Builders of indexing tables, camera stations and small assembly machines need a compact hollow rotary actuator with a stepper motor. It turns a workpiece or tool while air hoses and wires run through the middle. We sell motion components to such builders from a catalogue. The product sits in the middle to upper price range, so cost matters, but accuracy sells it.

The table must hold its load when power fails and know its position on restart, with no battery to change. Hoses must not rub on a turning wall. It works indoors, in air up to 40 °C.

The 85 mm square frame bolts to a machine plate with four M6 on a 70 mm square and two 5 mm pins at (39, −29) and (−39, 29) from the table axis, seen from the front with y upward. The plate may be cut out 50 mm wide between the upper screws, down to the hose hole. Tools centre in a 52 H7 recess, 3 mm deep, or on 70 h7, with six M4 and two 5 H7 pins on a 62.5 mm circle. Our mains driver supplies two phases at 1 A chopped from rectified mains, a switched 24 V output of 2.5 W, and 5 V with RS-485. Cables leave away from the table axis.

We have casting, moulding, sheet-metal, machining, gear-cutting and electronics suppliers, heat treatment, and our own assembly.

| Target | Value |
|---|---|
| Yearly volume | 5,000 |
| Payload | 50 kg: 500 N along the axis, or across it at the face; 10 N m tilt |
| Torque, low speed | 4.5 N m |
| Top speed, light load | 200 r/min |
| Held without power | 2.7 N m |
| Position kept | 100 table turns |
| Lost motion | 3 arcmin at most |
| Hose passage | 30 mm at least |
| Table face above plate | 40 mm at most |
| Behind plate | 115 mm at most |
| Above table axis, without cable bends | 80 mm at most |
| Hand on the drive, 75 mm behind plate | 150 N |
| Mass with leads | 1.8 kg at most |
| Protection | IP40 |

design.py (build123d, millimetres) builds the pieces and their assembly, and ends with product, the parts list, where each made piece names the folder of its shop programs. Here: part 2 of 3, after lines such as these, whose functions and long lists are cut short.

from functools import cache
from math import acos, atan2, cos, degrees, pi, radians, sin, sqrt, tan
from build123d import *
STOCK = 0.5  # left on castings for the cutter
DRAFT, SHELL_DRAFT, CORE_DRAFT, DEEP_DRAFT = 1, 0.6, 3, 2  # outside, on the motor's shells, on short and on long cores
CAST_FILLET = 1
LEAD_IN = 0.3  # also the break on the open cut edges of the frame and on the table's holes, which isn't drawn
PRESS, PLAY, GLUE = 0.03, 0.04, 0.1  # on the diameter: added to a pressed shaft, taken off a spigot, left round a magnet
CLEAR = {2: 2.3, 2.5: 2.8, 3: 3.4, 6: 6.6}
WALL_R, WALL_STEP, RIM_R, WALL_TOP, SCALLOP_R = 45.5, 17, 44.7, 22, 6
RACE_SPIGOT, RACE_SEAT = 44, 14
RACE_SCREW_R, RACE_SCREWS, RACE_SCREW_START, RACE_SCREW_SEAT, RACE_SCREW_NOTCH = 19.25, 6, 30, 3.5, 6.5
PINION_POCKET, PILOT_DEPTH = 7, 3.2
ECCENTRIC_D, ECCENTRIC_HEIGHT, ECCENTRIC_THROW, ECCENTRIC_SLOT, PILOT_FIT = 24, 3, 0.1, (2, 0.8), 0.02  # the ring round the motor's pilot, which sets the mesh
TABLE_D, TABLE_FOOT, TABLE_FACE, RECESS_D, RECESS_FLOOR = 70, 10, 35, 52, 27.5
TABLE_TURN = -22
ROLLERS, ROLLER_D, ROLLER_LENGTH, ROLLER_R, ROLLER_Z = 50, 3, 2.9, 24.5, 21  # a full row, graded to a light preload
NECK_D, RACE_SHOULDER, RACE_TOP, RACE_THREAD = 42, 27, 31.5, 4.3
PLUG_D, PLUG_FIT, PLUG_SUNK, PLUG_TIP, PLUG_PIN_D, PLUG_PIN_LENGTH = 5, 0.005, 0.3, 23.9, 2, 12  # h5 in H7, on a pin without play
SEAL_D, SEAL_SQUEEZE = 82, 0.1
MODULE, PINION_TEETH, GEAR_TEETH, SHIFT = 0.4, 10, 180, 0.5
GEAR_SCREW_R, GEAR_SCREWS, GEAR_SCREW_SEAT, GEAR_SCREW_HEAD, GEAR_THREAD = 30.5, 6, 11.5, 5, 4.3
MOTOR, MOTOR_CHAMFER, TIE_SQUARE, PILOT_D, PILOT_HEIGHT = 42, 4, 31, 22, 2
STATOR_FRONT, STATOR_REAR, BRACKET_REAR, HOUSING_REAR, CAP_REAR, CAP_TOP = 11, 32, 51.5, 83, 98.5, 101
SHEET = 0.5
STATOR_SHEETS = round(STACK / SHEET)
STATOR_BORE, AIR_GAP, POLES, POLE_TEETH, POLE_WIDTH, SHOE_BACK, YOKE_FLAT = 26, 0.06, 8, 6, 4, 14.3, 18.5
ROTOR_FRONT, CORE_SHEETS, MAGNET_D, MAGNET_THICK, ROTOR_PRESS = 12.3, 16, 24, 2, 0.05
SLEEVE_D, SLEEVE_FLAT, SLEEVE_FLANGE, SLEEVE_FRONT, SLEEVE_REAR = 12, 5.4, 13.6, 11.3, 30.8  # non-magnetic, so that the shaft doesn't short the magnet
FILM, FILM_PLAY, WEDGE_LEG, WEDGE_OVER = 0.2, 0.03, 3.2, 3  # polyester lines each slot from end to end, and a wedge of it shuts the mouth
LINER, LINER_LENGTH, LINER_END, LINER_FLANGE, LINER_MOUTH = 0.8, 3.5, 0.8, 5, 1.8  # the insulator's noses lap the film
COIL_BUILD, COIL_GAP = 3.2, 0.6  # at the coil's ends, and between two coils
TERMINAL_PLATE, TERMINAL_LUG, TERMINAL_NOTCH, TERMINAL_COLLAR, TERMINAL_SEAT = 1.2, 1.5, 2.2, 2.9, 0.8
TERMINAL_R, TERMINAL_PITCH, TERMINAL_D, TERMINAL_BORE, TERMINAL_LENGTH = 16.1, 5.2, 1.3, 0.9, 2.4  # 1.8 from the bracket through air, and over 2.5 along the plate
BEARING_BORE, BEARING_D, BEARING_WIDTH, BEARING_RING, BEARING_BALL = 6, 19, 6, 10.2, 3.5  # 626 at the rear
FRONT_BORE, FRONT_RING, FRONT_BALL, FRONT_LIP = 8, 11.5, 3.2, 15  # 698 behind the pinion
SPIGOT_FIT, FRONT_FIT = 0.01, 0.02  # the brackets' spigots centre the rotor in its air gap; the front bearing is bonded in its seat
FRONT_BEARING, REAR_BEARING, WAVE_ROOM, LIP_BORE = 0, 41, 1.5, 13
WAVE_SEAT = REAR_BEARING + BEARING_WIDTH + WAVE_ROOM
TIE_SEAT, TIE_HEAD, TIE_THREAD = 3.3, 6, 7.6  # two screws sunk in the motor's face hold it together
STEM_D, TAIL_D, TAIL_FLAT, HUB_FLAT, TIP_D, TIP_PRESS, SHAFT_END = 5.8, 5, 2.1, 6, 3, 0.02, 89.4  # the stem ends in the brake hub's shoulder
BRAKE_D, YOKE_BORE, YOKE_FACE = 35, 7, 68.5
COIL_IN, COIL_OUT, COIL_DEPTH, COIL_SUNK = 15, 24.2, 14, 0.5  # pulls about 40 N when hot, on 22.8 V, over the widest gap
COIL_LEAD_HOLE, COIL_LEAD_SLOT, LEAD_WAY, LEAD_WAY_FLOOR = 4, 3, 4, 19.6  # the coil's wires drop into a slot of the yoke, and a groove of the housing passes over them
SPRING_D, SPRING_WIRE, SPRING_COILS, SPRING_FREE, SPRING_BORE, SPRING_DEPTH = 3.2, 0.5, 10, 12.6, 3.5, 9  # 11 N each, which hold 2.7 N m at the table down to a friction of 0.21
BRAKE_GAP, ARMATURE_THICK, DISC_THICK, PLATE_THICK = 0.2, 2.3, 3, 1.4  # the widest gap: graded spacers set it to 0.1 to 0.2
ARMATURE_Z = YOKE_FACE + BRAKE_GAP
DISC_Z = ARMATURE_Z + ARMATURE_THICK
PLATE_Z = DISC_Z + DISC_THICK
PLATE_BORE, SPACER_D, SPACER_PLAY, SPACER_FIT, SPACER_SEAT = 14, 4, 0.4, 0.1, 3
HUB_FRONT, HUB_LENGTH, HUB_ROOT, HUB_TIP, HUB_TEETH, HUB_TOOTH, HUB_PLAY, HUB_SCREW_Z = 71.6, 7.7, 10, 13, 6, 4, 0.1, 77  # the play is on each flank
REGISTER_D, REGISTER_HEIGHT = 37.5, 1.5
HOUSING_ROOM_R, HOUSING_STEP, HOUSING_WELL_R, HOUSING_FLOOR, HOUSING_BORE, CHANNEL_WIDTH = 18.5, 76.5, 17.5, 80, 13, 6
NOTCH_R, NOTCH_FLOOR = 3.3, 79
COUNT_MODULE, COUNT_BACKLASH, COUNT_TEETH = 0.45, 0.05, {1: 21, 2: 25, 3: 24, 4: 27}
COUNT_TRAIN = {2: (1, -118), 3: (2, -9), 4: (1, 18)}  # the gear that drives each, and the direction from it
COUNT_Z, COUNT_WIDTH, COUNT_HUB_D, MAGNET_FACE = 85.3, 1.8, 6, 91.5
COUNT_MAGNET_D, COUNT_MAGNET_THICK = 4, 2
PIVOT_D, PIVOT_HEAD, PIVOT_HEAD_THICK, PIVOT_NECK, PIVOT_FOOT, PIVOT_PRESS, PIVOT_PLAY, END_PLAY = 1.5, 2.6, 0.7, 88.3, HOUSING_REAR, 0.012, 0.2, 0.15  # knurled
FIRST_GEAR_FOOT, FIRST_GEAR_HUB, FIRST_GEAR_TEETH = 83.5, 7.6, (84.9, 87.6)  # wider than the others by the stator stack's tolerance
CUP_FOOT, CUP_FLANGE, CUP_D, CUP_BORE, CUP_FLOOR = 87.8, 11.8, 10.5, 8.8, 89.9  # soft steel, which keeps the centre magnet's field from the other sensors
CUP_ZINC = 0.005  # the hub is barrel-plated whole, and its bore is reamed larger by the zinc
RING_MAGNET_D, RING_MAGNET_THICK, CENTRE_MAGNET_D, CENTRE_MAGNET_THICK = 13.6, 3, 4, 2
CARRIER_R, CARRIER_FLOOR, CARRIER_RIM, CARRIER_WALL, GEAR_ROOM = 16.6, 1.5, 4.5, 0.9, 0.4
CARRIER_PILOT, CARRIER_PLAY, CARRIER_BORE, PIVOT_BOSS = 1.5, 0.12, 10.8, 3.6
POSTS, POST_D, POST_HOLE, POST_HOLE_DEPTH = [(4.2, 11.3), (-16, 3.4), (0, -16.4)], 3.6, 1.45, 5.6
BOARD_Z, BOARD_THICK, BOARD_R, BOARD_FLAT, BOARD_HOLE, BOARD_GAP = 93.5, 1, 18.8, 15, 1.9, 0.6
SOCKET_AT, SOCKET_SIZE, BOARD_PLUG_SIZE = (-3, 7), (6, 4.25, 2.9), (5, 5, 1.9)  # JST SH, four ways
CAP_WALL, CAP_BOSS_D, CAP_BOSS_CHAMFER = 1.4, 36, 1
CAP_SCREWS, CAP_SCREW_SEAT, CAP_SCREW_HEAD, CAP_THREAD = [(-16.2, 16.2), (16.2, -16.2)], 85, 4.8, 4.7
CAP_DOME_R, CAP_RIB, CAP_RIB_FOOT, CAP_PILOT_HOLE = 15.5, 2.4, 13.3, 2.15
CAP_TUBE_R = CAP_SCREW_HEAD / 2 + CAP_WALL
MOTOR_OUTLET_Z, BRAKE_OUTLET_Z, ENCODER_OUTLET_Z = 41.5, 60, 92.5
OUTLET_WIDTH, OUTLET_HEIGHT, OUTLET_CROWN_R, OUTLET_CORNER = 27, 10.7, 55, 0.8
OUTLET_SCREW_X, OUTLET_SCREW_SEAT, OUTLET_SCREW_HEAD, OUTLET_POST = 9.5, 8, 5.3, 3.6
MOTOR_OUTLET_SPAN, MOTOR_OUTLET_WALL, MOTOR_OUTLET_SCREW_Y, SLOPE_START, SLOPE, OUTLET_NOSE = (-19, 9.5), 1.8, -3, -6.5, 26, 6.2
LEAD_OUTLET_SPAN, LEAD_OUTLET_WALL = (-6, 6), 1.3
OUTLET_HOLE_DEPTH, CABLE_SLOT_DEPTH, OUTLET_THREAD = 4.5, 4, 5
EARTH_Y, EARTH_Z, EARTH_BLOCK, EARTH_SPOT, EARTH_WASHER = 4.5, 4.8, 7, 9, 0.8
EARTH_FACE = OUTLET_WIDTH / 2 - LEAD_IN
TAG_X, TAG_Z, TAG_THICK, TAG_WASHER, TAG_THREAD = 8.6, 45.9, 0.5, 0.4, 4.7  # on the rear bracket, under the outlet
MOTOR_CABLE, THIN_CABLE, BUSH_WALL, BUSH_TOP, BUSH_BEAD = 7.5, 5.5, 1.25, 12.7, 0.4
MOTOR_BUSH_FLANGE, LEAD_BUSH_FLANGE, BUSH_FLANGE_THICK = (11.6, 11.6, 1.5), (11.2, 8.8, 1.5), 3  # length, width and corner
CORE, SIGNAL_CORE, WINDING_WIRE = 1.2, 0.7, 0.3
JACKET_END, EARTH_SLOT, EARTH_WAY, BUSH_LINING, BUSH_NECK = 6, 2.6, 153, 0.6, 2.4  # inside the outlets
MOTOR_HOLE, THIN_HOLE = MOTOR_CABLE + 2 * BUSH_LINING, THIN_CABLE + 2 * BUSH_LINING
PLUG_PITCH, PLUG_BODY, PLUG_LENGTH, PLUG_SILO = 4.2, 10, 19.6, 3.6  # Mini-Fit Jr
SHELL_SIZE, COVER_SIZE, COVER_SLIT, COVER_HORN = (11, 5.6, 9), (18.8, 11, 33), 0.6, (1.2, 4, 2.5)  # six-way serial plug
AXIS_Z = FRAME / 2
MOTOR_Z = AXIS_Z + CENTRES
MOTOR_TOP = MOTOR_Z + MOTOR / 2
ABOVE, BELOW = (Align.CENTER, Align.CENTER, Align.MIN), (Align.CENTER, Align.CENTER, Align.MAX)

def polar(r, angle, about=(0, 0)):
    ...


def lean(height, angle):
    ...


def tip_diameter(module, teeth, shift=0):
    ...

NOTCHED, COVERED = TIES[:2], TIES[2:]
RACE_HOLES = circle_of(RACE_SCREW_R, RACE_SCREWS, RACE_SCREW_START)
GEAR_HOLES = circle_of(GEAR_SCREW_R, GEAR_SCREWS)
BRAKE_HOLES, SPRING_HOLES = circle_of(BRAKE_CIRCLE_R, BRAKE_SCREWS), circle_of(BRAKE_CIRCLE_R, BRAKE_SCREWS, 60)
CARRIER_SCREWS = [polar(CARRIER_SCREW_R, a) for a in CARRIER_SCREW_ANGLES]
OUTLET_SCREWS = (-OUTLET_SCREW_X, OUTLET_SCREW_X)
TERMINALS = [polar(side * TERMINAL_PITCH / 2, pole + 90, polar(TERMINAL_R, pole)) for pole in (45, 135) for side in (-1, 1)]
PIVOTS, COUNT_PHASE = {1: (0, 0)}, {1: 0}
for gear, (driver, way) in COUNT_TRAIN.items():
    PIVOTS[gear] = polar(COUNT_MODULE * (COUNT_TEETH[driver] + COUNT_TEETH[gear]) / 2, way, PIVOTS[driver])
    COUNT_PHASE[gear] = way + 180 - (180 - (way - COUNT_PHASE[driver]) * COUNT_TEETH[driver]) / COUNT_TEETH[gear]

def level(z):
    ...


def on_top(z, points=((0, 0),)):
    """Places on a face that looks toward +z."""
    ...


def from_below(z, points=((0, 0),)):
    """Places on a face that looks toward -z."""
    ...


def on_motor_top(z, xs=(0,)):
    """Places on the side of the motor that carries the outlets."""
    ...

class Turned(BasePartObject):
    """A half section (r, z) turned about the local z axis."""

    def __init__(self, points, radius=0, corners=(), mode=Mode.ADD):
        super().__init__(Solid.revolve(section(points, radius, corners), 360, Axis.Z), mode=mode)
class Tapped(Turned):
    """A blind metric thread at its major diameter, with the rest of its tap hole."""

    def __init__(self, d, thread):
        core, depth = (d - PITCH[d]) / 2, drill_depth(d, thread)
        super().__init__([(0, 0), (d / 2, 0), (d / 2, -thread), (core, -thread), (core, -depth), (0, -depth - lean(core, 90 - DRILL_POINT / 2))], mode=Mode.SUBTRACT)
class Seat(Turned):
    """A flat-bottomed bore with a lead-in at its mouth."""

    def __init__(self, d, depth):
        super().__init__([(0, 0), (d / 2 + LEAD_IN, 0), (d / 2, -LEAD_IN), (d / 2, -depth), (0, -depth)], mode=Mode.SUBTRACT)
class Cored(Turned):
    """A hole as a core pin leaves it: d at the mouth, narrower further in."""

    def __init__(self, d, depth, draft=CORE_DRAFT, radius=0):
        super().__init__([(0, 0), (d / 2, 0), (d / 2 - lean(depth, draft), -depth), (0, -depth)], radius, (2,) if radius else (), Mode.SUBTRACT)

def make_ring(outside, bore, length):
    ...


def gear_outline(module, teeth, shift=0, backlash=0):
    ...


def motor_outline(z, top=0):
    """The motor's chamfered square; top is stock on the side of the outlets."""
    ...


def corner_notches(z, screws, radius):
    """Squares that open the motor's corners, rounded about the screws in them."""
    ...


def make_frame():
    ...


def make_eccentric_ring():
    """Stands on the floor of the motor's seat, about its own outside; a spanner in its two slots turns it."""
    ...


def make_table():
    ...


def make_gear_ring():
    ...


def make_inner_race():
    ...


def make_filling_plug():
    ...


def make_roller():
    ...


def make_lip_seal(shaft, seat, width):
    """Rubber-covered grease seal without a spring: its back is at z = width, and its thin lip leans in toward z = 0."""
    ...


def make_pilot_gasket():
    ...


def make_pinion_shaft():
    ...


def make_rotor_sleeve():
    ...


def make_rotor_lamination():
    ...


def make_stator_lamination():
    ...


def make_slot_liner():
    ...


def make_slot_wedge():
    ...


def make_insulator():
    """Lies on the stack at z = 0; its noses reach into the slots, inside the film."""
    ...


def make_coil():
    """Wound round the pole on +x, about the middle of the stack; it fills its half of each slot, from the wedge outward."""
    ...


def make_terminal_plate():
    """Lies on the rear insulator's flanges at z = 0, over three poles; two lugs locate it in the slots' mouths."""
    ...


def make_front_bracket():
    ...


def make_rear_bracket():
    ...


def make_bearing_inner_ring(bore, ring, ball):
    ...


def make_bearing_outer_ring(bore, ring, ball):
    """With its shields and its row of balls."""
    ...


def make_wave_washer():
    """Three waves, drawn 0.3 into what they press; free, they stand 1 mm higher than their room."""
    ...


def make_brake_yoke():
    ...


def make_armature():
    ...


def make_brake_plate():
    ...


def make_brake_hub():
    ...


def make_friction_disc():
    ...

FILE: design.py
@cache
def brake_housing_casting():
    mouth, back = BRACKET_REAR - STOCK, HOUSING_REAR + STOCK
    with BuildPart() as part:
        extrude(motor_outline(mouth, STOCK + 0.1), back - mouth, taper=SHELL_DRAFT)
        # room for the brake, with channels in two corners for the long screws
        with BuildSketch(level(mouth)):
            SlotCenterToCenter(TIE_SQUARE * sqrt(2), CHANNEL_WIDTH, rotation=45)
        extrude(amount=HOUSING_STEP - mouth, taper=DEEP_DRAFT, mode=Mode.SUBTRACT)
        # groove for the coil's wires, from the mouth to the cable hole
        with BuildSketch(level(mouth)):
            RectangleRounded(LEAD_WAY, 2 * LEAD_WAY_FLOOR, CAST_FILLET)
            split(bisect_by=Plane.XZ, keep=Keep.BOTTOM)
        extrude(amount=BRAKE_OUTLET_Z + THIN_HOLE / 2 - mouth, taper=DRAFT, mode=Mode.SUBTRACT)
        with from_below(mouth):
            Cored(2 * HOUSING_ROOM_R, HOUSING_STEP - mouth, DRAFT)
        with from_below(HOUSING_STEP):
            Cored(2 * HOUSING_WELL_R, HOUSING_FLOOR - HOUSING_STEP, 2 * CORE_DRAFT, CAST_FILLET)
        with from_below(HOUSING_FLOOR):
            Cored(HOUSING_BORE - STOCK, back - HOUSING_FLOOR, 2 * CORE_DRAFT)
        extrude(corner_notches(back, NOTCHED, NOTCH_R), NOTCH_FLOOR - back, taper=DEEP_DRAFT, mode=Mode.SUBTRACT)
    return part.part


def make_brake_housing():
    with BuildPart() as part:
        add(brake_housing_casting())
        split(bisect_by=level(BRACKET_REAR))
        split(bisect_by=level(HOUSING_REAR), keep=Keep.BOTTOM)
        with from_below(BRACKET_REAR):
            Seat(REGISTER_D, REGISTER_HEIGHT + STOCK)
        with on_top(HOUSING_REAR):
            Seat(HOUSING_BORE, HOUSING_REAR - HOUSING_FLOOR)
        with on_top(HOUSING_REAR, NOTCHED):
            Hole(CLEAR[3] / 2, HOUSING_REAR - HOUSING_STEP)
        with from_below(BRACKET_REAR, COVERED):
            Tapped(3, TIE_THREAD)
        with on_top(HOUSING_REAR, CARRIER_SCREWS):
            Hole(2 / 2, HOUSING_REAR - HOUSING_STEP)
        with on_top(HOUSING_REAR, CAP_SCREWS):
            Tapped(2.5, CAP_THREAD)
        # seat, cable hole and screws of the brake's outlet
        split(bisect_by=Plane.XZ.offset(-MOTOR / 2))
        with on_motor_top(BRAKE_OUTLET_Z):
            Hole(THIN_HOLE / 2, OUTLET_HOLE_DEPTH)
        with on_motor_top(BRAKE_OUTLET_Z, OUTLET_SCREWS):
            Hole(2.5 / 2, OUTLET_THREAD + 2)
    return part.part


# ---------------------------------------------------------------- Encoder

def carrier_outline(z, inset=0):
    with BuildSketch(level(z)) as outline:
        Circle(CARRIER_R - inset)
        for gear in COUNT_TRAIN:
            with Locations(PIVOTS[gear]):
                Circle(tip_diameter(COUNT_MODULE, COUNT_TEETH[gear]) / 2 + GEAR_ROOM + CARRIER_WALL - inset)
    return outline.sketch


def make_encoder_carrier():
    floor, satellites = HOUSING_REAR + CARRIER_FLOOR, [PIVOTS[gear] for gear in COUNT_TRAIN]
    with BuildPart() as part:
        extrude(carrier_outline(HOUSING_REAR), CARRIER_RIM, taper=SHELL_DRAFT)
        extrude(carrier_outline(HOUSING_REAR + CARRIER_RIM, CARRIER_WALL), CARRIER_FLOOR - CARRIER_RIM, taper=SHELL_DRAFT, mode=Mode.SUBTRACT)
        pilot, foot = (HOUSING_BORE - CARRIER_PLAY) / 2, HOUSING_REAR - CARRIER_PILOT
        Turned([(0, foot), (pilot - LEAD_IN, foot), (pilot, foot + LEAD_IN), (pilot, HOUSING_REAR), (0, HOUSING_REAR)])
        with on_top(floor, satellites):
            Cylinder(PIVOT_BOSS / 2, COUNT_Z - END_PLAY - floor, align=ABOVE)
        with BuildSketch(level(HOUSING_REAR)):
            with Locations(*POSTS):
                Circle(POST_D / 2)
        extrude(amount=BOARD_Z - HOUSING_REAR, taper=SHELL_DRAFT)
        with on_top(BOARD_Z, POSTS):
            Cored(POST_HOLE, POST_HOLE_DEPTH, SHELL_DRAFT)
        for points, d in (([(0, 0)], CARRIER_BORE), (satellites, PIVOT_D - PIVOT_PRESS), (CARRIER_SCREWS, CLEAR[2])):
            with on_top(floor, points):
                Hole(d / 2)
    return part.part


def make_first_gear():
    front, rear = FIRST_GEAR_TEETH
    with BuildPart() as part:
        extrude(level(front) * gear_outline(COUNT_MODULE, COUNT_TEETH[1], backlash=COUNT_BACKLASH), rear - front)
        with on_top(FIRST_GEAR_FOOT):
            Cylinder(FIRST_GEAR_HUB / 2, front - FIRST_GEAR_FOOT, align=ABOVE)
        with BuildSketch(level(FIRST_GEAR_FOOT)):
            Circle(TAIL_D / 2 - 1.5 * PRESS)
            with Locations((0, TAIL_FLAT)):
                Rectangle(TAIL_D, TAIL_D, align=(Align.CENTER, Align.MIN), mode=Mode.SUBTRACT)
        extrude(amount=CUP_FOOT - FIRST_GEAR_FOOT, mode=Mode.SUBTRACT)
    return part.part


def make_counting_gear(gear):
    teeth = COUNT_Z + COUNT_WIDTH
    with BuildPart() as part:
        extrude(level(COUNT_Z) * gear_outline(COUNT_MODULE, COUNT_TEETH[gear], backlash=COUNT_BACKLASH), COUNT_WIDTH)
        with BuildSketch(level(teeth)):
            Circle(COUNT_HUB_D / 2)
        extrude(amount=MAGNET_FACE - teeth, taper=DRAFT)
        # socket of the magnet, over the room for the pivot's head
        with on_top(MAGNET_FACE):
            Hole((COUNT_MAGNET_D + GLUE) / 2, COUNT_MAGNET_THICK)
            CounterBoreHole((PIVOT_D + PIVOT_PLAY) / 2, PIVOT_HEAD / 2 + PIVOT_PLAY, MAGNET_FACE - PIVOT_NECK + END_PLAY)
    return part.part


def make_second_gear():
    return make_counting_gear(2)


def make_third_gear():
    return make_counting_gear(3)


def make_fourth_gear():
    return make_counting_gear(4)


def pivot_section():
    r, head, top, c = PIVOT_D / 2, PIVOT_HEAD / 2, PIVOT_NECK + PIVOT_HEAD_THICK, 0.15
    return [(0, PIVOT_FOOT), (r - c, PIVOT_FOOT), (r, PIVOT_FOOT + LEAD_IN), (r, PIVOT_NECK), (head, PIVOT_NECK), (head, top - c), (head - c, top), (0, top)]


def make_gear_pivot():
    with BuildPart() as part:
        Turned(pivot_section())
    return part.part


def cup_section():
    """Half section of the magnet hub: outside from the foot up, inside from the top down."""
    r, cup, socket, c = CUP_D / 2, CUP_BORE / 2, (CENTRE_MAGNET_D + GLUE) / 2, 0.2
    shelf, seat = MAGNET_FACE - RING_MAGNET_THICK, MAGNET_FACE - CENTRE_MAGNET_THICK
    return [(CUP_FLANGE / 2, CUP_FOOT), (CUP_FLANGE / 2, shelf), (r, shelf), (r, MAGNET_FACE - c), (r - c, MAGNET_FACE), (cup + c, MAGNET_FACE), (cup, MAGNET_FACE - c),
            (cup, CUP_FLOOR), (socket, CUP_FLOOR), (socket, seat), (TIP_D / 2 + CUP_ZINC, seat), (TIP_D / 2 + CUP_ZINC, CUP_FOOT)]


def make_magnet_hub():
    with BuildPart() as part:
        Turned(cup_section())
    return part.part


def board_outline():
    with BuildSketch() as outline:
        Circle(BOARD_R)
        with Locations((0, BOARD_FLAT)):
            Rectangle(MOTOR, MOTOR, align=(Align.CENTER, Align.MIN), mode=Mode.SUBTRACT)
        add(corner_notches(0, NOTCHED, NOTCH_R + CAP_WALL + BOARD_GAP), mode=Mode.SUBTRACT)
        add(corner_notches(0, CAP_SCREWS, CAP_TUBE_R + BOARD_GAP), mode=Mode.SUBTRACT)
        # room for the cap's ribs
        add(corner_notches(0, [(side * (OUTLET_SCREW_X - CAP_RIB), CAP_RIB_FOOT) for side in (-1, 1)], BOARD_GAP), mode=Mode.SUBTRACT)
    return outline.sketch


def make_sensor_board():
    with BuildPart() as part:
        extrude(board_outline(), BOARD_THICK)
        with on_top(0, POSTS):
            Hole(BOARD_HOLE / 2)
    return part.part


def cap_room():
    """The inside of the cap before its ribs, from the mouth."""
    with BuildPart() as part:
        with BuildSketch(level(HOUSING_REAR)):
            Rectangle(MOTOR - 2 * CAP_WALL, MOTOR - 2 * CAP_WALL)
            add(corner_notches(0, NOTCHED, NOTCH_R + CAP_WALL), mode=Mode.SUBTRACT)
            add(corner_notches(0, CAP_SCREWS, CAP_TUBE_R), mode=Mode.SUBTRACT)
        extrude(amount=CAP_REAR - CAP_WALL - HOUSING_REAR, taper=SHELL_DRAFT)
        with on_top(CAP_REAR - CAP_WALL):
            Cone(CAP_DOME_R, CAP_DOME_R - 0.5, CAP_TOP - CAP_REAR, align=ABOVE)
    return part.part


def make_encoder_cap():
    boss = CAP_BOSS_D / 2
    with BuildPart() as part:
        with BuildSketch(level(HOUSING_REAR)):
            add(motor_outline(0, STOCK))
            add(corner_notches(0, NOTCHED, NOTCH_R), mode=Mode.SUBTRACT)
        extrude(amount=CAP_REAR - HOUSING_REAR, taper=SHELL_DRAFT)
        split(bisect_by=Plane.XZ.offset(-MOTOR / 2))
        Turned([(0, CAP_REAR), (boss, CAP_REAR), (boss - 0.1, CAP_TOP - CAP_BOSS_CHAMFER), (boss - CAP_BOSS_CHAMFER, CAP_TOP), (0, CAP_TOP)])
        add(cap_room(), mode=Mode.SUBTRACT)
        # ribs for the outlet's screws
        with BuildSketch(level(CAP_TOP - CAP_WALL)):
            with Locations(*[(x, (CAP_RIB_FOOT + MOTOR / 2) / 2 - 0.25) for x in OUTLET_SCREWS]):
                Rectangle(2 * CAP_RIB, MOTOR / 2 - CAP_RIB_FOOT - 0.5)
        ribs = extrude(amount=ENCODER_OUTLET_Z - CAP_RIB - CAP_TOP + CAP_WALL, taper=SHELL_DRAFT, mode=Mode.PRIVATE)
        add(ribs & cap_room())
        with on_top(CAP_REAR, CAP_SCREWS):
            Cored(CAP_SCREW_HEAD + LEAD_IN, CAP_REAR - CAP_SCREW_SEAT, SHELL_DRAFT)
            Hole(CLEAR[2.5] / 2)
        with on_motor_top(ENCODER_OUTLET_Z):
            Hole(THIN_HOLE / 2, 2 * CAP_WALL)
        with on_motor_top(ENCODER_OUTLET_Z, OUTLET_SCREWS):
            Cored(CAP_PILOT_HOLE, MOTOR / 2 - CAP_RIB_FOOT + 0.1, SHELL_DRAFT)
    return part.part


# ---------------------------------------------------------------- Outlets: z up from the motor's side, y along its axis, the cable at the origin

def crown(height, wall, slope=0):
    """The round that tops an outlet at that height."""
    with BuildPart() as part:
        with Locations(Location((0, SLOPE_START, height), (slope, 0, 0)) * Pos(0, 0, -OUTLET_CROWN_R)):
            Cylinder(OUTLET_CROWN_R - wall, 2 * MOTOR, rotation=(90, 0, 0))
    return part.part


def hood(span, wall, draft, sloped=False):
    """The crowned block of an outlet, or with a wall its inside; the motor's slopes down to a short flat nose."""
    with BuildPart() as part:
        with BuildSketch():
            with Locations((0, sum(span) / 2)):
                RectangleRounded(OUTLET_WIDTH - 2 * wall, span[1] - span[0] - 2 * wall, OUTLET_CORNER)
        extrude(amount=OUTLET_HEIGHT + 1, taper=draft)
        add(crown(OUTLET_HEIGHT, wall), mode=Mode.INTERSECT)
        if sloped:
            add(crown(OUTLET_HEIGHT, wall, SLOPE) + crown(OUTLET_NOSE, wall), mode=Mode.INTERSECT)
    return part.part


def outlet_room(span, wall, screw_y, draft, sloped=False):
    """The inside of an outlet, round the posts of its two screws, which are tied to the end walls."""
    with BuildPart() as room:
        add(hood(span, wall, draft, sloped))
        with BuildSketch(level(OUTLET_HEIGHT)):
            with Locations(*[(x + OUTLET_POST * x / abs(x), screw_y) for x in OUTLET_SCREWS]):
                SlotCenterToCenter(2 * OUTLET_POST, 2 * OUTLET_POST)
        extrude(amount=-OUTLET_HEIGHT, taper=draft, mode=Mode.SUBTRACT)
    return room.part


def outlet_shell(span, wall, cable, screw_y, draft, core_draft, sloped=False):
    screws = [(x, screw_y) for x in OUTLET_SCREWS]
    with BuildPart() as part:
        add(hood(span, 0, draft, sloped))
        add(outlet_room(span, wall, screw_y, core_draft, sloped), mode=Mode.SUBTRACT)
        with on_top(OUTLET_HEIGHT, screws):
            Cored(OUTLET_SCREW_HEAD + 0.1, OUTLET_HEIGHT - OUTLET_SCREW_SEAT, draft)
        with on_top(OUTLET_SCREW_SEAT, screws):
            Cored(CLEAR[2.5] + lean(OUTLET_SCREW_SEAT, 2 * core_draft), OUTLET_SCREW_SEAT, core_draft)
        with on_top(OUTLET_HEIGHT):
            Cored(cable + 2 * BUSH_WALL + 0.1, wall + 0.5, core_draft)
    return part.part


def make_lead_outlet():
    return outlet_shell(LEAD_OUTLET_SPAN, LEAD_OUTLET_WALL, THIN_CABLE, 0, DRAFT, DRAFT)


@cache
def motor_outlet_casting():
    with BuildPart() as block:
        # solid corner for the earth screw
        with BuildSketch(level(OUTLET_HEIGHT)):
            with Locations((OUTLET_WIDTH / 2, MOTOR_OUTLET_SPAN[1])):
                RectangleRounded(2 * EARTH_BLOCK + 1, 2 * (MOTOR_OUTLET_SPAN[1] - MOTOR_OUTLET_SCREW_Y), CAST_FILLET)
        extrude(amount=-OUTLET_HEIGHT, taper=CORE_DRAFT)
        add(hood(MOTOR_OUTLET_SPAN, MOTOR_OUTLET_WALL / 2, DEEP_DRAFT, True), mode=Mode.INTERSECT)
    with BuildPart() as part:
        add(outlet_shell(MOTOR_OUTLET_SPAN, MOTOR_OUTLET_WALL, MOTOR_CABLE, MOTOR_OUTLET_SCREW_Y, 1.5, CORE_DRAFT, True))
        add(block.part)
        screws = [(x, MOTOR_OUTLET_SCREW_Y) for x in OUTLET_SCREWS]
        with on_top(OUTLET_HEIGHT, screws):
            Cored(OUTLET_SCREW_HEAD + 0.1, OUTLET_HEIGHT - OUTLET_SCREW_SEAT, 1.5)
        with on_top(OUTLET_SCREW_SEAT, screws):
            Cored(CLEAR[2.5] + lean(OUTLET_SCREW_SEAT, 2 * CORE_DRAFT), OUTLET_SCREW_SEAT, CORE_DRAFT)
        extrude(part.faces().sort_by(Axis.Z)[0], STOCK)
    return part.part


def make_motor_outlet():
    with BuildPart() as part:
        add(motor_outlet_casting())
        # the foot is milled and left bare, so that the earth screw is bonded to the rear bracket
        split(bisect_by=Plane.XY)
        with Locations(Plane((EARTH_FACE, EARTH_Y, EARTH_Z), z_dir=(1, 0, 0))):
            Cylinder(EARTH_SPOT / 2, 1, align=ABOVE, mode=Mode.SUBTRACT)
            Hole(4 / 2, EARTH_BLOCK + 1)
    return part.part


def make_cable_bush(cable, wall, flange, motor_lead=False):
    """Strain relief moulded on a lead: its flange is caught under the outlet's roof and keyed between its posts, and its neck lines the motor's wall."""
    r, neck, roof = cable / 2 + BUSH_WALL, cable / 2 + BUSH_LINING, OUTLET_HEIGHT - wall - 0.3
    with BuildPart() as part:
        Turned([(0, -BUSH_NECK), (neck, -BUSH_NECK), (neck, 0), (r, 0), (r, BUSH_TOP - 3 * BUSH_BEAD), (r + BUSH_BEAD, BUSH_TOP - 3 * BUSH_BEAD),
                (r + BUSH_BEAD, BUSH_TOP), (0, BUSH_TOP)], BUSH_BEAD / 2, (5, 6))
        with BuildSketch(level(roof)):
            RectangleRounded(*flange)
        extrude(amount=-BUSH_FLANGE_THICK)
        if motor_lead:
            # a tongue shuts the rear bracket's slot and keys the lead against twist, and the earth core leaves at the side
            Box(2 * neck, MOTOR_OUTLET_Z - STATOR_REAR, BUSH_NECK, align=(Align.CENTER, Align.MAX, Align.MAX))
            with PolarLocations(r, 1, EARTH_WAY):
                Box(2 * r, EARTH_SLOT, JACKET_END - 1, align=ABOVE, mode=Mode.SUBTRACT)
        Hole(cable / 2)
    return part.part


# ---------------------------------------------------------------- Bought plugs and fasteners

def make_crimp_plug(columns):
    """Mini-Fit Jr receptacle of two rows: wires enter at z = 0, the latch is on +y."""
    with BuildPart() as part:
        Box(columns * PLUG_PITCH + 1.2, 2 * PLUG_PITCH + 1.2, PLUG_BODY, align=ABOVE)
        with BuildSketch(level(PLUG_BODY)):
            with GridLocations(PLUG_PITCH, PLUG_PITCH, columns, 2):
                RectangleRounded(PLUG_SILO, PLUG_SILO, 0.6)
                Rectangle(2, 2, mode=Mode.SUBTRACT)
        extrude(amount=PLUG_LENGTH - PLUG_BODY)
        with BuildSketch():
            with GridLocations(PLUG_PITCH, PLUG_PITCH, columns, 2):
                Rectangle(PLUG_SILO, PLUG_SILO)
        extrude(amount=1, mode=Mode.SUBTRACT)
        with BuildSketch(Plane.YZ):
            with Locations((PLUG_PITCH + 0.6, 0)):
                Polygon((0, 7), (1.8, 7), (2.2, 1), (3.4, 1), (3, 15), (2.2, 16.5), (1, 14), (1.8, 14), (1.8, 9), (0, 9), align=None)
        extrude(amount=1.7, both=True)
    return part.part


def make_serial_plug_cover():
    width, thick, length = COVER_SIZE
    with BuildPart() as part:
        with BuildSketch(Plane.XZ):
            side = [(width / 2 - waist, z) for waist, z in ((0, 0), (0, 4), (1, 5), (1, 9), (2.5, 11), (2.5, 14), (0, 17), (0, length - 3), (1.5, length - 3), (1.5, length))]
            Polygon(*side, *[(-x, z) for x, z in reversed(side)], align=None)
        extrude(amount=thick / 2, both=True)
        chamfer(part.edges().group_by(Axis.Z)[-1].filter_by(Axis.X), 1.5)
        # latch buttons, with the slits that free them
        with Locations((0, 0, 18)):
            Box(width + 1, thick / 2, 12)
        with BuildSketch(Plane.XZ):
            for side in (1, -1):
                with Locations((side * (width / 2 - 2.8), 12.5)):
                    Rectangle(COVER_SLIT, 5)
                with Locations((side * (width / 2 - 1.4), 15.8)):
                    Rectangle(COVER_SLIT, 4, rotation=-side * 45)
                with Locations((side * width / 2, 25)):
                    Rectangle(2, COVER_SLIT)
        extrude(amount=thick, both=True, mode=Mode.SUBTRACT)
        # horns beside the shell, and the recess with the mouth for the lead
        with on_top(length - 3, [(side * (width - 3 - COVER_HORN[0]) / 2, 0) for side in (1, -1)]):
            Box(*COVER_HORN[:2], 3 + COVER_HORN[2], align=ABOVE)
        Box(width - 7, thick - 2, COVER_SLIT, align=ABOVE, mode=Mode.SUBTRACT)
        with from_below(0):
            Hole(THIN_CABLE / 2 + 0.5, 2)
    return part.part


def make_serial_plug_shell():
    with BuildPart() as part:
        with BuildSketch(level(COVER_SIZE[2])) as mouth:
            Rectangle(*SHELL_SIZE[:2])
            chamfer(mouth.vertices().group_by(Axis.X)[0], 1.5)
        extrude(amount=SHELL_SIZE[2])
        with on_top(COVER_SIZE[2] + SHELL_SIZE[2]):
            Box(SHELL_SIZE[0] - 3, SHELL_SIZE[1] - 3, 6, align=BELOW, mode=Mode.SUBTRACT)
    return part.part


def make_board_socket():
    """Side entry: the mouth looks toward +y."""
    with BuildPart() as part:
        Box(*SOCKET_SIZE, align=ABOVE)
        with Locations((0, SOCKET_SIZE[1] / 2, SOCKET_SIZE[2] / 2)):
            Box(*BOARD_PLUG_SIZE, mode=Mode.SUBTRACT)
    return part.part


def make_board_plug():
    with BuildPart() as part:
        with Locations((0, SOCKET_SIZE[1] / 2, SOCKET_SIZE[2] / 2)):
            Box(BOARD_PLUG_SIZE[0] + PLAY, *BOARD_PLUG_SIZE[1:])
    return part.part


def make_earth_tag():
    with BuildPart() as part:
        add(make_ring(4.6, CLEAR[2.5], TAG_THICK))
        with Locations((3.2, 0, 0)):
            Box(2.6, 1.8, TAG_THICK, align=ABOVE)
    return part.part

SCREW_HEADS = {"ISO4762": {2.5: (4.5, 2.5, 2), 3: (5.5, 3, 2.5)}, "ISO7380": {2.5: (4.7, 1.4, 1.5)},
               "ISO7045": {2: (4, 1.6, 0), 2.5: (5, 2.1, 0), 4: (8, 3.1, 0)}, "TAPPING": {1.7: (3.2, 1.4, 0), 2.5: (4.8, 2.1, 0)}}  # diameter, height, key


def make_screw(kind, d, length):
    head, height, key = SCREW_HEADS[kind][d]
    r, point = d / 2, (0.4 * d, 0.8 * d) if kind == "TAPPING" else (0.12 * d, 0.12 * d)
    crown = [(head / 2, 0.9 * height), (0.45 * head, height)] if kind == "ISO4762" else [(head / 2, 0.4 * height), (0.43 * head, 0.75 * height), (0.28 * head, height)]
    with BuildPart() as part:
        Turned([(0, -length), (r - point[0], -length), (r, point[1] - length), (r, 0), (head / 2, 0), *crown, (0, height)])
        with BuildSketch(level(height)):
            if key:
                RegularPolygon(key / 2, 6, major_radius=False)
            else:
                Rectangle(0.5 * head, 0.13 * head)
                Rectangle(0.13 * head, 0.5 * head)
        extrude(amount=-0.55 * height, mode=Mode.SUBTRACT)
    return part.part


def make_set_screw(d, length):
    with BuildPart() as part:
        Turned([(0, -length), (d / 2 - LEAD_IN, -length), (d / 2, LEAD_IN - length), (d / 2, 0), (0, 0)])
        with BuildSketch():
            RegularPolygon(d / 4, 6, major_radius=False)
        extrude(amount=-d / 2, mode=Mode.SUBTRACT)
    return part.part


def make_pin(d, length):
    with BuildPart() as part:
        Cylinder(d / 2, length, align=ABOVE)
        chamfer(part.edges().filter_by(GeomType.CIRCLE), d / 10)
    return part.part


# ---------------------------------------------------------------- Places and leads

ON_TABLE_AXIS = Plane((0, 0, AXIS_Z), x_dir=(0, -1, 0), z_dir=(-1, 0, 0)).location
ON_TABLE = ON_TABLE_AXIS * Rot(0, 0, TABLE_TURN)
ON_MOTOR = Plane((0, 0, MOTOR_Z), x_dir=(0, 1, 0), z_dir=(1, 0, 0)).location
FLIP = Rot(180, 0, 0)
FRONT, REAR, UP, DOWN, NEAR = [-1, 0, 0], [1, 0, 0], [0, 0, 1], [0, 0, -1], [0, -1, 0]
CORE_LENGTH = CORE_SHEETS * SHEET
STACK_MIDDLE = (STATOR_FRONT + STATOR_REAR) / 2
COIL_R, COIL_END = (SHOE_BACK + YOKE_FLAT) / 2, STATOR_REAR + LINER_END + COIL_BUILD
TERMINAL_Z = STATOR_REAR + LINER_FLANGE
TERMINAL_TOP = TERMINAL_Z + TERMINAL_SEAT + TERMINAL_LENGTH
PHASE_ENDS = [("red", 0), ("blue", 45), ("black", 90), ("orange", 135)]  # for each terminal, its core and the angle of its coil; the phases run from 90 and 135 round to 0 and 45
SERVICE_LOOP = [(0, MOTOR / 2 + JACKET_END, 93.5), (0, MOTOR / 2, 93.8), (0, 17.5, 95.3), (-1.5, 13.5, 97.4), (-5, 8, 98.3), (-7, 0, 98.2), (-2, -6, 98), (5, -4, 97.6),
                (7, 3, 97.2), (5.3, 10, 96.7), (3.5, 14.3, 95.8), (-0.5, 15.8, 95.3)]  # over the board, long enough to plug in with the cap held open


def on_outlet(z):
    return Plane((z, 0, MOTOR_TOP), x_dir=NEAR, z_dir=UP).location


def in_motor(x, y, z):
    """A point of a motor piece, in the product."""
    return [z, x, MOTOR_Z + y]


def point_of(place, *point):
    return list((place * Pos(*point)).position)


def lead(d, finish, points):
    """A cable through points of the fixed body; at each it heads from the one before to the one after."""
    p = [Vector(*q) for q in points]
    ways = [(p[min(k + 1, len(p) - 1)] - p[max(k - 1, 0)]).normalized() for k in range(len(p))]
    return {"d": d, "finish": finish, "through": [["frame", list(q), list(w)] for q, w in zip(p, ways)]}


def round_the_stator(start, end, z, r=COIL_R):
    steps = max(round(abs(end - start) / 25), 1)
    return [in_motor(*polar(r, start + (end - start) * k / steps), z) for k in range(steps + 1)]


# The leads as they hang, and the plugs at their ends
MOTOR_PLUG = Plane((156, -98, 93), x_dir=(4, 3, 0), z_dir=(-3, 4, -22)).location
BRAKE_PLUG = Plane((85, -108, 76), x_dir=(2, -9, 0), z_dir=(-18, -4, -7)).location * Rot(0, 0, 55)
SERIAL_PLUG = Plane((141, -89, 53), x_dir=(7, 4, 0), z_dir=(-4, 7, -60)).location
MOTOR_LEAD = [(MOTOR_OUTLET_Z, 0, MOTOR_TOP + JACKET_END), (MOTOR_OUTLET_Z, 0, MOTOR_TOP + BUSH_TOP), (46, -4, 130), (56, -12, 148), (72, -24, 167),
              (91, -39, 179), (108, -56, 181), (125, -76, 173), (139, -88, 160), (147, -93, 147)]
MOTOR_SLEEVE = [MOTOR_LEAD[-1], (152, -95, 138), (156, -97, 128), (161, -99, 113)]
BRAKE_LEAD = [(BRAKE_OUTLET_Z, 0, MOTOR_TOP + JACKET_END), (BRAKE_OUTLET_Z, 0, MOTOR_TOP + BUSH_TOP), (64, -1, 129), (72, -6, 148), (86, -15, 167),
              (103, -32, 179), (116, -53, 179), (125, -75, 166), (126, -88, 147), (120, -97, 124)]
BRAKE_SLEEVE = [BRAKE_LEAD[-1], (117, -98, 116), (113, -100, 107), (106, -102, 92)]
ENCODER_LEAD = [(ENCODER_OUTLET_Z, 0, MOTOR_TOP + JACKET_END), (ENCODER_OUTLET_Z, 0, MOTOR_TOP + BUSH_TOP), (92, -2, 129), (94, -8, 147), (101, -23, 161),
                (110, -44, 166), (121, -68, 160), (130, -85, 144), (137, -94, 120), (142, -95, 90), (142, -91, 66)]
ENCODER_SLEEVE = [(142, -91, 64), point_of(SERIAL_PLUG, 0, 0, 2)]


def plug_core(sleeve, spread, plug, x, y):
    """A core from the end of a sleeve into its place in a plug."""
    start = Vector(*sleeve[-1]) + Vector(*point_of(plug, x * spread, y * spread, 0)) - plug.position
    return [start, start + (Vector(*sleeve[-1]) - Vector(*sleeve[-2])) * 0.3, point_of(plug, x, y, -5), point_of(plug, x, y, 1)]


def phase_core(terminal):
    """A core of the motor lead, from the jacket through the bracket's slot and over the plate to its terminal; the outer two pass above the inner."""
    (x, y), far = TERMINALS[terminal], terminal in (0, 3)
    side, angle, z = x / abs(x), degrees(atan2(y, x)), MOTOR_OUTLET_Z + (0.6 if far else -0.6)
    entry = [in_motor(side * across, up, z) for across, up in ((CORE, MOTOR / 2 + JACKET_END), (CORE, MOTOR / 2 + 1), (2 * CORE, COIL_R + 1.4))]
    return entry + round_the_stator(90 - side * 20, angle + side * 10, z) + [in_motor(x, y, TERMINAL_TOP)]


def coil_tail(terminal):
    """The end of a phase's winding, from its coil under the plate and up through its terminal."""
    (x, y), coil = TERMINALS[terminal], PHASE_ENDS[terminal][1]
    way = round_the_stator(coil + 2, degrees(atan2(y, x)) - 3, COIL_END + 0.3, COIL_R + 0.6)
    return [in_motor(*polar(COIL_R, coil - 2), COIL_END), *way, in_motor(x, y, TERMINAL_Z), in_motor(x, y, TERMINAL_TOP)]


def coil_link(start, r):
    """The winding wire from the coil at that angle, over its neighbour, to the next of its phase."""
    ends = [in_motor(*polar(r, start + a), COIL_END) for a in (3, 87)]
    return [ends[0], *round_the_stator(start + 14, start + 76, COIL_END + 0.6, r), ends[1]]


def earth_core():
    way = [(0, 0, JACKET_END), (*polar(1, EARTH_WAY), 3.6), (*polar(3, EARTH_WAY), 1.6), (*polar(5.6, EARTH_WAY), TAG_THICK + CORE / 2)]
    return [point_of(on_outlet(MOTOR_OUTLET_Z), *point) for point in way]


def signal_core(place):
    """A core of the encoder lead, from the jacket round the service loop, beside the others, to its place in the plug."""
    x, y, z = SOCKET_AT[0] + place, SOCKET_AT[1] + (SOCKET_SIZE[1] + BOARD_PLUG_SIZE[1]) / 2, BOARD_Z + BOARD_THICK + SOCKET_SIZE[2] / 2
    loop = [Vector(*point) for point in (*SERVICE_LOOP, (SOCKET_AT[0], y + 2, z))]
    beside = [Vector(0, 0, 1).cross(loop[k + 1] - loop[max(k - 1, 0)]).normalized() * place * SIGNAL_CORE for k in range(len(SERVICE_LOOP))]
    return [*[in_motor(*(point + side)) for point, side in zip(loop, beside)], in_motor(x, y + 2, z), in_motor(x, y, z)]


if __name__ == "__main__":
    roller, stator_sheet, rotor_sheet, insulator, coil = make_roller(), make_stator_lamination(), make_rotor_lamination(), make_insulator(), make_coil()
    liner, wedge, terminal = make_slot_liner(), make_slot_wedge(), make_ring(TERMINAL_D, TERMINAL_BORE, TERMINAL_LENGTH)
    front_bearing, rear_bearing = (FRONT_BORE, FRONT_RING, FRONT_BALL), (BEARING_BORE, BEARING_RING, BEARING_BALL)
    spring, spacer = make_ring(SPRING_D, SPRING_D - 2 * SPRING_WIRE, SPRING_DEPTH + BRAKE_GAP), make_ring(SPACER_D, CLEAR[2.5], PLATE_Z - YOKE_FACE + SPACER_SEAT)
    pivot, gear_magnet = make_gear_pivot(), make_ring(COUNT_MAGNET_D, PIVOT_D, COUNT_MAGNET_THICK)
    lead_outlet, thin_bush = make_lead_outlet(), make_cable_bush(THIN_CABLE, LEAD_OUTLET_WALL, LEAD_BUSH_FLANGE)
    race_screw, gear_screw = make_screw("ISO4762", 3, 14), make_screw("ISO7380", 2.5, 6)
    tie_screw, long_screw, brake_screw = make_screw("ISO4762", 3, 55), make_screw("ISO4762", 3, 85), make_screw("ISO4762", 2.5, 30)
    carrier_screw, board_screw, cap_screw = make_screw("ISO7045", 2, 5), make_screw("TAPPING", 1.7, 6), make_screw("ISO4762", 2.5, 6)
    outlet_screw, outlet_tapper = make_screw("ISO7045", 2.5, 12), make_screw("TAPPING", 2.5, 15)
    on_pivot = {gear: ON_MOTOR * Pos(*PIVOTS[gear]) * Rot(0, 0, COUNT_PHASE[gear]) for gear in COUNT_TRAIN}
    on_earth = on_outlet(MOTOR_OUTLET_Z) * Pos(EARTH_FACE, EARTH_Y, EARTH_Z) * Rot(0, 90, 0)
    on_tag = on_outlet(TAG_Z) * Pos(-TAG_X, 0) * Rot(0, 0, EARTH_WAY + 180)
    in_slots = [ON_MOTOR * Pos(0, 0, STATOR_FRONT) * Rot(0, 0, 360 * (k + 0.5) / POLES) for k in range(POLES)]
    on_socket = ON_MOTOR * Pos(*SOCKET_AT, BOARD_Z + BOARD_THICK)

    assembly = Compound(children=[
        ON_TABLE_AXIS * make_frame(),  # Frame-1
        ON_TABLE * make_table(),  # Table-1
        ON_TABLE * make_gear_ring(),  # Gear ring-1
        *[ON_TABLE * Pos(x, y, GEAR_SCREW_SEAT) * FLIP * gear_screw for x, y in GEAR_HOLES],  # Gear screw
        ON_TABLE_AXIS * make_inner_race(),  # Inner race-1
        *[ON_TABLE_AXIS * Rot(0, 0, 360 * k / ROLLERS) * Pos(ROLLER_R, 0, ROLLER_Z) * Rot(0, 45 * (-1) ** k, 0) * roller for k in range(ROLLERS)],  # Roller
        ON_TABLE_AXIS * make_filling_plug(),  # Filling plug-1
        ON_TABLE_AXIS * Pos(RACE_SCREW_R, 0, RACE_SEAT) * make_pin(PLUG_PIN_D, PLUG_PIN_LENGTH),  # Plug pin-1
        *[ON_TABLE_AXIS * Pos(x, y, RACE_SCREW_SEAT) * FLIP * race_screw for x, y in RACE_HOLES],  # Race screw
        ON_TABLE * Pos(0, 0, RECESS_FLOOR) * make_lip_seal(NECK_D, RECESS_D, RACE_TOP - RECESS_FLOOR),  # Inner seal-1
        ON_TABLE_AXIS * Pos(0, 0, WALL_STEP) * make_lip_seal(TABLE_D, SEAL_D, WALL_TOP - WALL_STEP),  # Outer seal-1
        ON_MOTOR * Pos(-ECCENTRIC_THROW, 0, -PILOT_DEPTH) * make_eccentric_ring(),  # Eccentric ring-1
        ON_MOTOR * Pos(0, 0, -PILOT_DEPTH) * make_pilot_gasket(),  # Pilot gasket-1
        ON_MOTOR * make_front_bracket(),  # Front bracket-1
        *[ON_MOTOR * Pos(0, 0, STATOR_FRONT + k * SHEET) * stator_sheet for k in range(STATOR_SHEETS)],  # Stator lamination
        *[place * liner for place in in_slots],  # Slot liner
        ON_MOTOR * Pos(0, 0, STATOR_FRONT) * FLIP * insulator,  # Insulator-1
        ON_MOTOR * Pos(0, 0, STATOR_REAR) * insulator,  # Insulator-2
        *[ON_MOTOR * Pos(0, 0, STACK_MIDDLE) * Rot(0, 0, 360 * k / POLES) * coil for k in range(POLES)],  # Stator coil
        *[place * Pos(0, 0, -WEDGE_OVER) * wedge for place in in_slots],  # Slot wedge
        ON_MOTOR * Pos(0, 0, TERMINAL_Z) * make_terminal_plate(),  # Terminal plate-1
        *[ON_MOTOR * Pos(x, y, TERMINAL_Z + TERMINAL_SEAT) * terminal for x, y in TERMINALS],  # Terminal
        ON_MOTOR * make_pinion_shaft(),  # Pinion shaft-1
        ON_MOTOR * make_rotor_sleeve(),  # Rotor sleeve-1
        *[ON_MOTOR * Pos(0, 0, ROTOR_FRONT + k * SHEET) * rotor_sheet for k in range(CORE_SHEETS)],  # Rotor lamination
        ON_MOTOR * Pos(0, 0, ROTOR_FRONT + CORE_LENGTH) * make_ring(MAGNET_D, SLEEVE_D + ROTOR_PRESS + GLUE, MAGNET_THICK),  # Rotor magnet-1
        *[ON_MOTOR * Pos(0, 0, ROTOR_FRONT + CORE_LENGTH + MAGNET_THICK + (k + 1) * SHEET) * FLIP * rotor_sheet for k in range(CORE_SHEETS)],  # Rotor lamination
        ON_MOTOR * Pos(0, 0, FRONT_BEARING) * make_bearing_inner_ring(*front_bearing),  # Front bearing inner ring-1
        ON_MOTOR * Pos(0, 0, FRONT_BEARING) * make_bearing_outer_ring(*front_bearing),  # Front bearing outer ring-1
        ON_MOTOR * Pos(0, 0, REAR_BEARING) * make_bearing_inner_ring(*rear_bearing),  # Bearing inner ring-1
        ON_MOTOR * Pos(0, 0, REAR_BEARING) * make_bearing_outer_ring(*rear_bearing),  # Bearing outer ring-1
        ON_MOTOR * Pos(0, 0, WAVE_SEAT - WAVE_ROOM / 2) * make_wave_washer(),  # Wave washer-1
        ON_MOTOR * make_rear_bracket(),  # Rear bracket-1
        *[ON_MOTOR * Pos(x, y, TIE_SEAT) * FLIP * tie_screw for x, y in COVERED],  # Tie screw
        ON_MOTOR * make_brake_yoke(),  # Brake yoke-1
        ON_MOTOR * Pos(0, 0, YOKE_FACE - COIL_DEPTH) * make_ring(COIL_OUT - 2 * GLUE, COIL_IN + 2 * GLUE, COIL_DEPTH - COIL_SUNK),  # Brake coil-1
        ON_MOTOR * Pos(0, COIL_OUT / 2, BRAKE_OUTLET_Z) * Rot(-90, 0, 0) * make_ring(COIL_LEAD_HOLE + PLAY, COIL_LEAD_HOLE - 1, (BRAKE_D - COIL_OUT) / 2 - GLUE),  # Coil lead sleeve-1
        *[ON_MOTOR * Pos(x, y, YOKE_FACE - SPRING_DEPTH) * spring for x, y in SPRING_HOLES],  # Brake spring
        ON_MOTOR * Pos(0, 0, ARMATURE_Z) * make_armature(),  # Armature-1
        ON_MOTOR * Pos(0, 0, HUB_FRONT) * make_brake_hub(),  # Brake hub-1
        ON_MOTOR * Pos(0, TAIL_FLAT + 4, HUB_SCREW_Z) * Rot(-90, 0, 0) * make_set_screw(2.5, 4),  # Hub screw-1
        ON_MOTOR * Pos(0, 0, DISC_Z) * make_friction_disc(),  # Friction disc-1
        *[ON_MOTOR * Pos(x, y, YOKE_FACE - SPACER_SEAT) * spacer for x, y in BRAKE_HOLES],  # Brake spacer
        ON_MOTOR * Pos(0, 0, PLATE_Z) * make_brake_plate(),  # Brake plate-1
        *[ON_MOTOR * Pos(x, y, PLATE_Z + PLATE_THICK) * brake_screw for x, y in BRAKE_HOLES],  # Brake screw
        ON_MOTOR * make_brake_housing(),  # Brake housing-1
        *[ON_MOTOR * Pos(x, y, NOTCH_FLOOR) * long_screw for x, y in NOTCHED],  # Long screw
        ON_MOTOR * make_encoder_carrier(),  # Encoder carrier-1
        *[ON_MOTOR * Pos(x, y, HOUSING_REAR + CARRIER_FLOOR) * carrier_screw for x, y in CARRIER_SCREWS],  # Carrier screw
        ON_MOTOR * make_first_gear(),  # First gear-1
        on_pivot[2] * make_second_gear(),  # Second gear-1
        on_pivot[3] * make_third_gear(),  # Third gear-1
        on_pivot[4] * make_fourth_gear(),  # Fourth gear-1
        *[place * pivot for place in on_pivot.values()],  # Gear pivot
        *[place * Pos(0, 0, MAGNET_FACE - COUNT_MAGNET_THICK) * gear_magnet for place in on_pivot.values()],  # Gear magnet
        ON_MOTOR * make_magnet_hub(),  # Magnet hub-1
        ON_MOTOR * Pos(0, 0, MAGNET_FACE - RING_MAGNET_THICK) * make_ring(RING_MAGNET_D, CUP_D + GLUE, RING_MAGNET_THICK),  # Ring magnet-1
        ON_MOTOR * Pos(0, 0, MAGNET_FACE - CENTRE_MAGNET_THICK) * Cylinder(CENTRE_MAGNET_D / 2, CENTRE_MAGNET_THICK, align=ABOVE),  # Centre magnet-1
        ON_MOTOR * Pos(0, 0, BOARD_Z) * make_sensor_board(),  # Sensor board-1
        *[ON_MOTOR * Pos(x, y, BOARD_Z + BOARD_THICK) * board_screw for x, y in POSTS],  # Board screw
        on_socket * make_board_socket(),  # Board socket-1
        on_socket * make_board_plug(),  # Board plug-1
        ON_MOTOR * make_encoder_cap(),  # Encoder cap-1
        *[ON_MOTOR * Pos(x, y, CAP_SCREW_SEAT) * cap_screw for x, y in CAP_SCREWS],  # Cap screw
        on_outlet(MOTOR_OUTLET_Z) * make_motor_outlet(),  # Motor outlet-1
        on_outlet(MOTOR_OUTLET_Z) * make_cable_bush(MOTOR_CABLE, MOTOR_OUTLET_WALL, MOTOR_BUSH_FLANGE, motor_lead=True),  # Motor lead bush-1
        on_tag * make_earth_tag(),  # Earth tag-1
        on_tag * Pos(0, 0, TAG_THICK) * make_ring(5.5, 2.7, TAG_WASHER),  # Tag washer-1
        on_tag * Pos(0, 0, TAG_THICK + TAG_WASHER) * make_screw("ISO7045", 2.5, 5),  # Tag screw-1
        on_earth * make_ring(8, 4.3, EARTH_WASHER),  # Earth washer-1
        on_earth * Pos(0, 0, EARTH_WASHER) * make_screw("ISO7045", 4, 6),  # Earth screw-1
        *[on_outlet(z) * lead_outlet for z in (BRAKE_OUTLET_Z, ENCODER_OUTLET_Z)],  # Lead outlet
        *[on_outlet(z) * thin_bush for z in (BRAKE_OUTLET_Z, ENCODER_OUTLET_Z)],  # Lead bush
        *[on_outlet(z) * Pos(x, 0, OUTLET_SCREW_SEAT) * outlet_screw for z in (MOTOR_OUTLET_Z + MOTOR_OUTLET_SCREW_Y, BRAKE_OUTLET_Z) for x in OUTLET_SCREWS],  # Outlet screw
        *[on_outlet(ENCODER_OUTLET_Z) * Pos(x, 0, OUTLET_SCREW_SEAT) * outlet_tapper for x in OUTLET_SCREWS],  # Cap outlet screw
        MOTOR_PLUG * make_crimp_plug(3),  # Motor plug-1
        BRAKE_PLUG * make_crimp_plug(1),  # Brake plug-1
        SERIAL_PLUG * make_serial_plug_cover(),  # Encoder plug-1
        SERIAL_PLUG * make_serial_plug_shell(),  # Encoder plug shell-1
    ])

    def copies(name, count, first=1):
        return [f"{name}-{k}" for k in range(first, first + count)]

    def made(name, material, finish, **more):
        return {name: {"folder": name.lower().replace(" ", "_"), "material": material, "finish": finish, **more}}

    def bought(name, what, finish, material=None, grams=None, **more):
        return {name: {"bought": what, "finish": finish, **({"material": material, "grams": grams} if material else {}), **more}}

    def put(names, way, travel):
        return {"put": [names] if isinstance(names, str) else names, "from": way, "travel": travel}

    def hinge(name, at, **more):
        return {"name": name, "type": "hinge", "on": "frame", "moves": name, "at": at, "axis": REAR, **more}

    def centring(spigot_z, bearing_z):
        """Bands of a bracket's spigot and bearing seat, which keep the rotor clear of the stator."""
        spigot, seat = [(STATOR_BORE - SPIGOT_FIT) / 2, 0, spigot_z], [BEARING_D / 2, 0, bearing_z + BEARING_WIDTH / 2]
        return {"features": [{"at": seat, "size": "js7"}, {"at": spigot, "d": STATOR_BORE - SPIGOT_FIT, "size": "js7", "position": 0.02}]}

    def feed_roller(k):
        """Each roller goes in through the filling hole and is pushed round to its place."""
        angle = 360 * k / ROLLERS
        return {**put(f"Roller-{k + 1}", [0, 1, 0], 12), **({"turn": {"at": table_centre, "axis": REAR, "angle": angle if angle <= 180 else angle - 360}} if k else {})}

    def stacked(sheets):
        """Laminations are laid on the pins of a jig, and baked into one core."""
        return [{"put": sheets[:1]}, *[put(sheet, REAR, 5) for sheet in sheets[1:]]]

    table_centre, motor_centre = [-ROLLER_Z, 0, AXIS_Z], in_motor(0, 0, STACK_MIDDLE)
    stator, rotor, coils = copies("Stator lamination", STATOR_SHEETS), copies("Rotor lamination", 2 * CORE_SHEETS), copies("Stator coil", POLES)
    cores, liners, wedges, terminals = (rotor[:CORE_SHEETS], rotor[CORE_SHEETS:]), copies("Slot liner", POLES), copies("Slot wedge", POLES), copies("Terminal", len(TERMINALS))
    counters = {2: "Second gear", 3: "Third gear", 4: "Fourth gear"}
    ratio = GEAR_TEETH / PINION_TEETH
    GREY, DARK = "#9b9d96 paint", "#33363c paint"

    product = {
        "name": "Hollow rotary actuator, frame size 85, with stepper motor, brake and absolute encoder",
        "yearly": 5000,
        "pieces": {
            **made("Frame", "aluminium A380", DARK),
            **made("Table", "bearing steel 100Cr6", "blackened steel"),
            **made("Gear ring", "case-hardening steel 16MnCr5", "steel"),
            **made("Inner race", "bearing steel 100Cr6", "steel"),
            **made("Filling plug", "bearing steel 100Cr6", "steel"),
            **made("Eccentric ring", "free-cutting steel 11SMnPb30", "steel"),
            **made("Pilot gasket", "rubber NBR", "black rubber"),
            **made("Front bracket", "aluminium A380", GREY),
            **made("Rear bracket", "aluminium A380", GREY),
            **made("Stator lamination", "electrical steel M400-50A", "blackened steel"),
            **made("Rotor lamination", "electrical steel M400-50A", "steel"),
            **made("Insulator", "PA6 V0", "#efece2 plastic"),
            **made("Terminal plate", "PBT-GF30 V0", "#2a2b2d plastic"),
            **made("Pinion shaft", "case-hardening steel 16MnCr5", "steel"),
            **made("Rotor sleeve", "stainless steel 303", "stainless steel"),
            **made("Brake yoke", "free-cutting steel 11SMnPb30", "zinc steel"),
            **made("Brake spring", "spring steel", "steel"),
            **made("Armature", "steel DC01", "steel"),
            **made("Brake plate", "steel DC01", "steel"),
            **made("Brake spacer", "free-cutting steel 11SMnPb30", "steel"),
            **made("Brake hub", "sintered steel", "steel"),
            **made("Friction disc", "bakelite", "#5a4632 plastic"),  # a phenolic brake lining compound, of friction 0.4 or more
            **made("Brake housing", "aluminium A380", GREY),
            **made("Encoder carrier", "PBT-GF30", "#c9c9c9 plastic"),
            **made("First gear", "acetal (POM)", "#c08d68 plastic"),
            **made("Second gear", "PA6", "#e8e8e2 plastic"),
            **made("Third gear", "PBT-GF30", "#e8e8e2 plastic"),
            **made("Fourth gear", "PA6", "#e8e8e2 plastic"),
            **made("Gear pivot", "brass C260", "brass"),
            **made("Magnet hub", "free-cutting steel 11SMnPb30", "zinc steel"),
            **made("Sensor board", "FR4", "green plastic"),
            **made("Encoder cap", "PBT-GF30", "#2a2b2d plastic"),
            **made("Motor outlet", "aluminium A380", "#222326 paint"),
            **made("Lead outlet", "PBT-GF30", "#2a2b2d plastic"),
            **bought("Roller", "bearing roller 3 x 2.9, hardened and lapped", "steel", "bearing steel 100Cr6", 0.16),
            **bought("Plug pin", "ISO2338 2x12", "steel"),
            **bought("Inner seal", "lip seal 42 x 52 x 4 NBR, springless, drag under 0.05 N m", "black rubber", "rubber NBR", 3),
            **bought("Outer seal", "lip seal 70 x 82 x 5 NBR, springless, drag under 0.15 N m, made to order", "black rubber", "rubber NBR", 7),
            **bought("Stator coil", "motor winding of enamelled copper wire 0.3, class F, 60 turns, 1 A", "copper", "copper", 2.6),
            **bought("Slot liner", "pre-formed slot liner of polyester film 0.2, 21 long", "#f1eee4 plastic", "PET", 0.15),
            **bought("Slot wedge", "pre-formed slot wedge of polyester film 0.2, 27 long", "#f1eee4 plastic", "PET", 0.05),
            **bought("Terminal", "tubular solder terminal 1.3 x 0.9 x 2.4, knurled, tinned", "zinc steel", "brass C260", 0.015),
            **bought("Rotor magnet", "NdFeB ring magnet 24 x 12.15 x 2, grade N42SH for 150 C, magnetised axially", "chrome", "NdFeB", 5.1),
            **bought("Front bearing inner ring", "BEARING 698", "steel"),
            **bought("Front bearing outer ring", "BEARING 698", "steel"),
            **bought("Bearing inner ring", "BEARING 626", "steel"),
            **bought("Bearing outer ring", "BEARING 626", "steel"),
            **bought("Wave washer", "wave spring washer for a 19 mm bearing, free height 2.5, 25 N at 1.5", "blackened steel", "spring steel", 0.25, flexible=True),
            **bought("Brake coil", "brake coil of enamelled copper wire on a bobbin, 24 V 2 W", "copper", "copper", 19),
            **bought("Coil lead sleeve", "silicone insulating sleeve 4 x 3", "white rubber", "silicone", 0.04),
            **bought("Gear magnet", "bonded ring magnet 4 x 1.5 x 2, two poles", "#3c3f48 plastic", "NdFeB", 0.13),
            **bought("Centre magnet", "sintered disc magnet 4 x 2, two poles across", "chrome", "NdFeB", 0.19),
            **bought("Ring magnet", "bonded ring magnet 13.6 x 10.6 x 3, 32 poles", "#3c3f48 plastic", "NdFeB", 1),
            **bought("Board socket", "JST SH socket SM04B-SRSS-TB", "#efe8d8 plastic", "PA6", 0.1),
            **bought("Board plug", "JST SH plug SHR-04V-S", "white plastic", "PA6", 0.05),
            **bought("Motor lead bush", "strain relief grommet moulded on the 7.5 mm lead", "black rubber", "rubber NBR", 0.9),
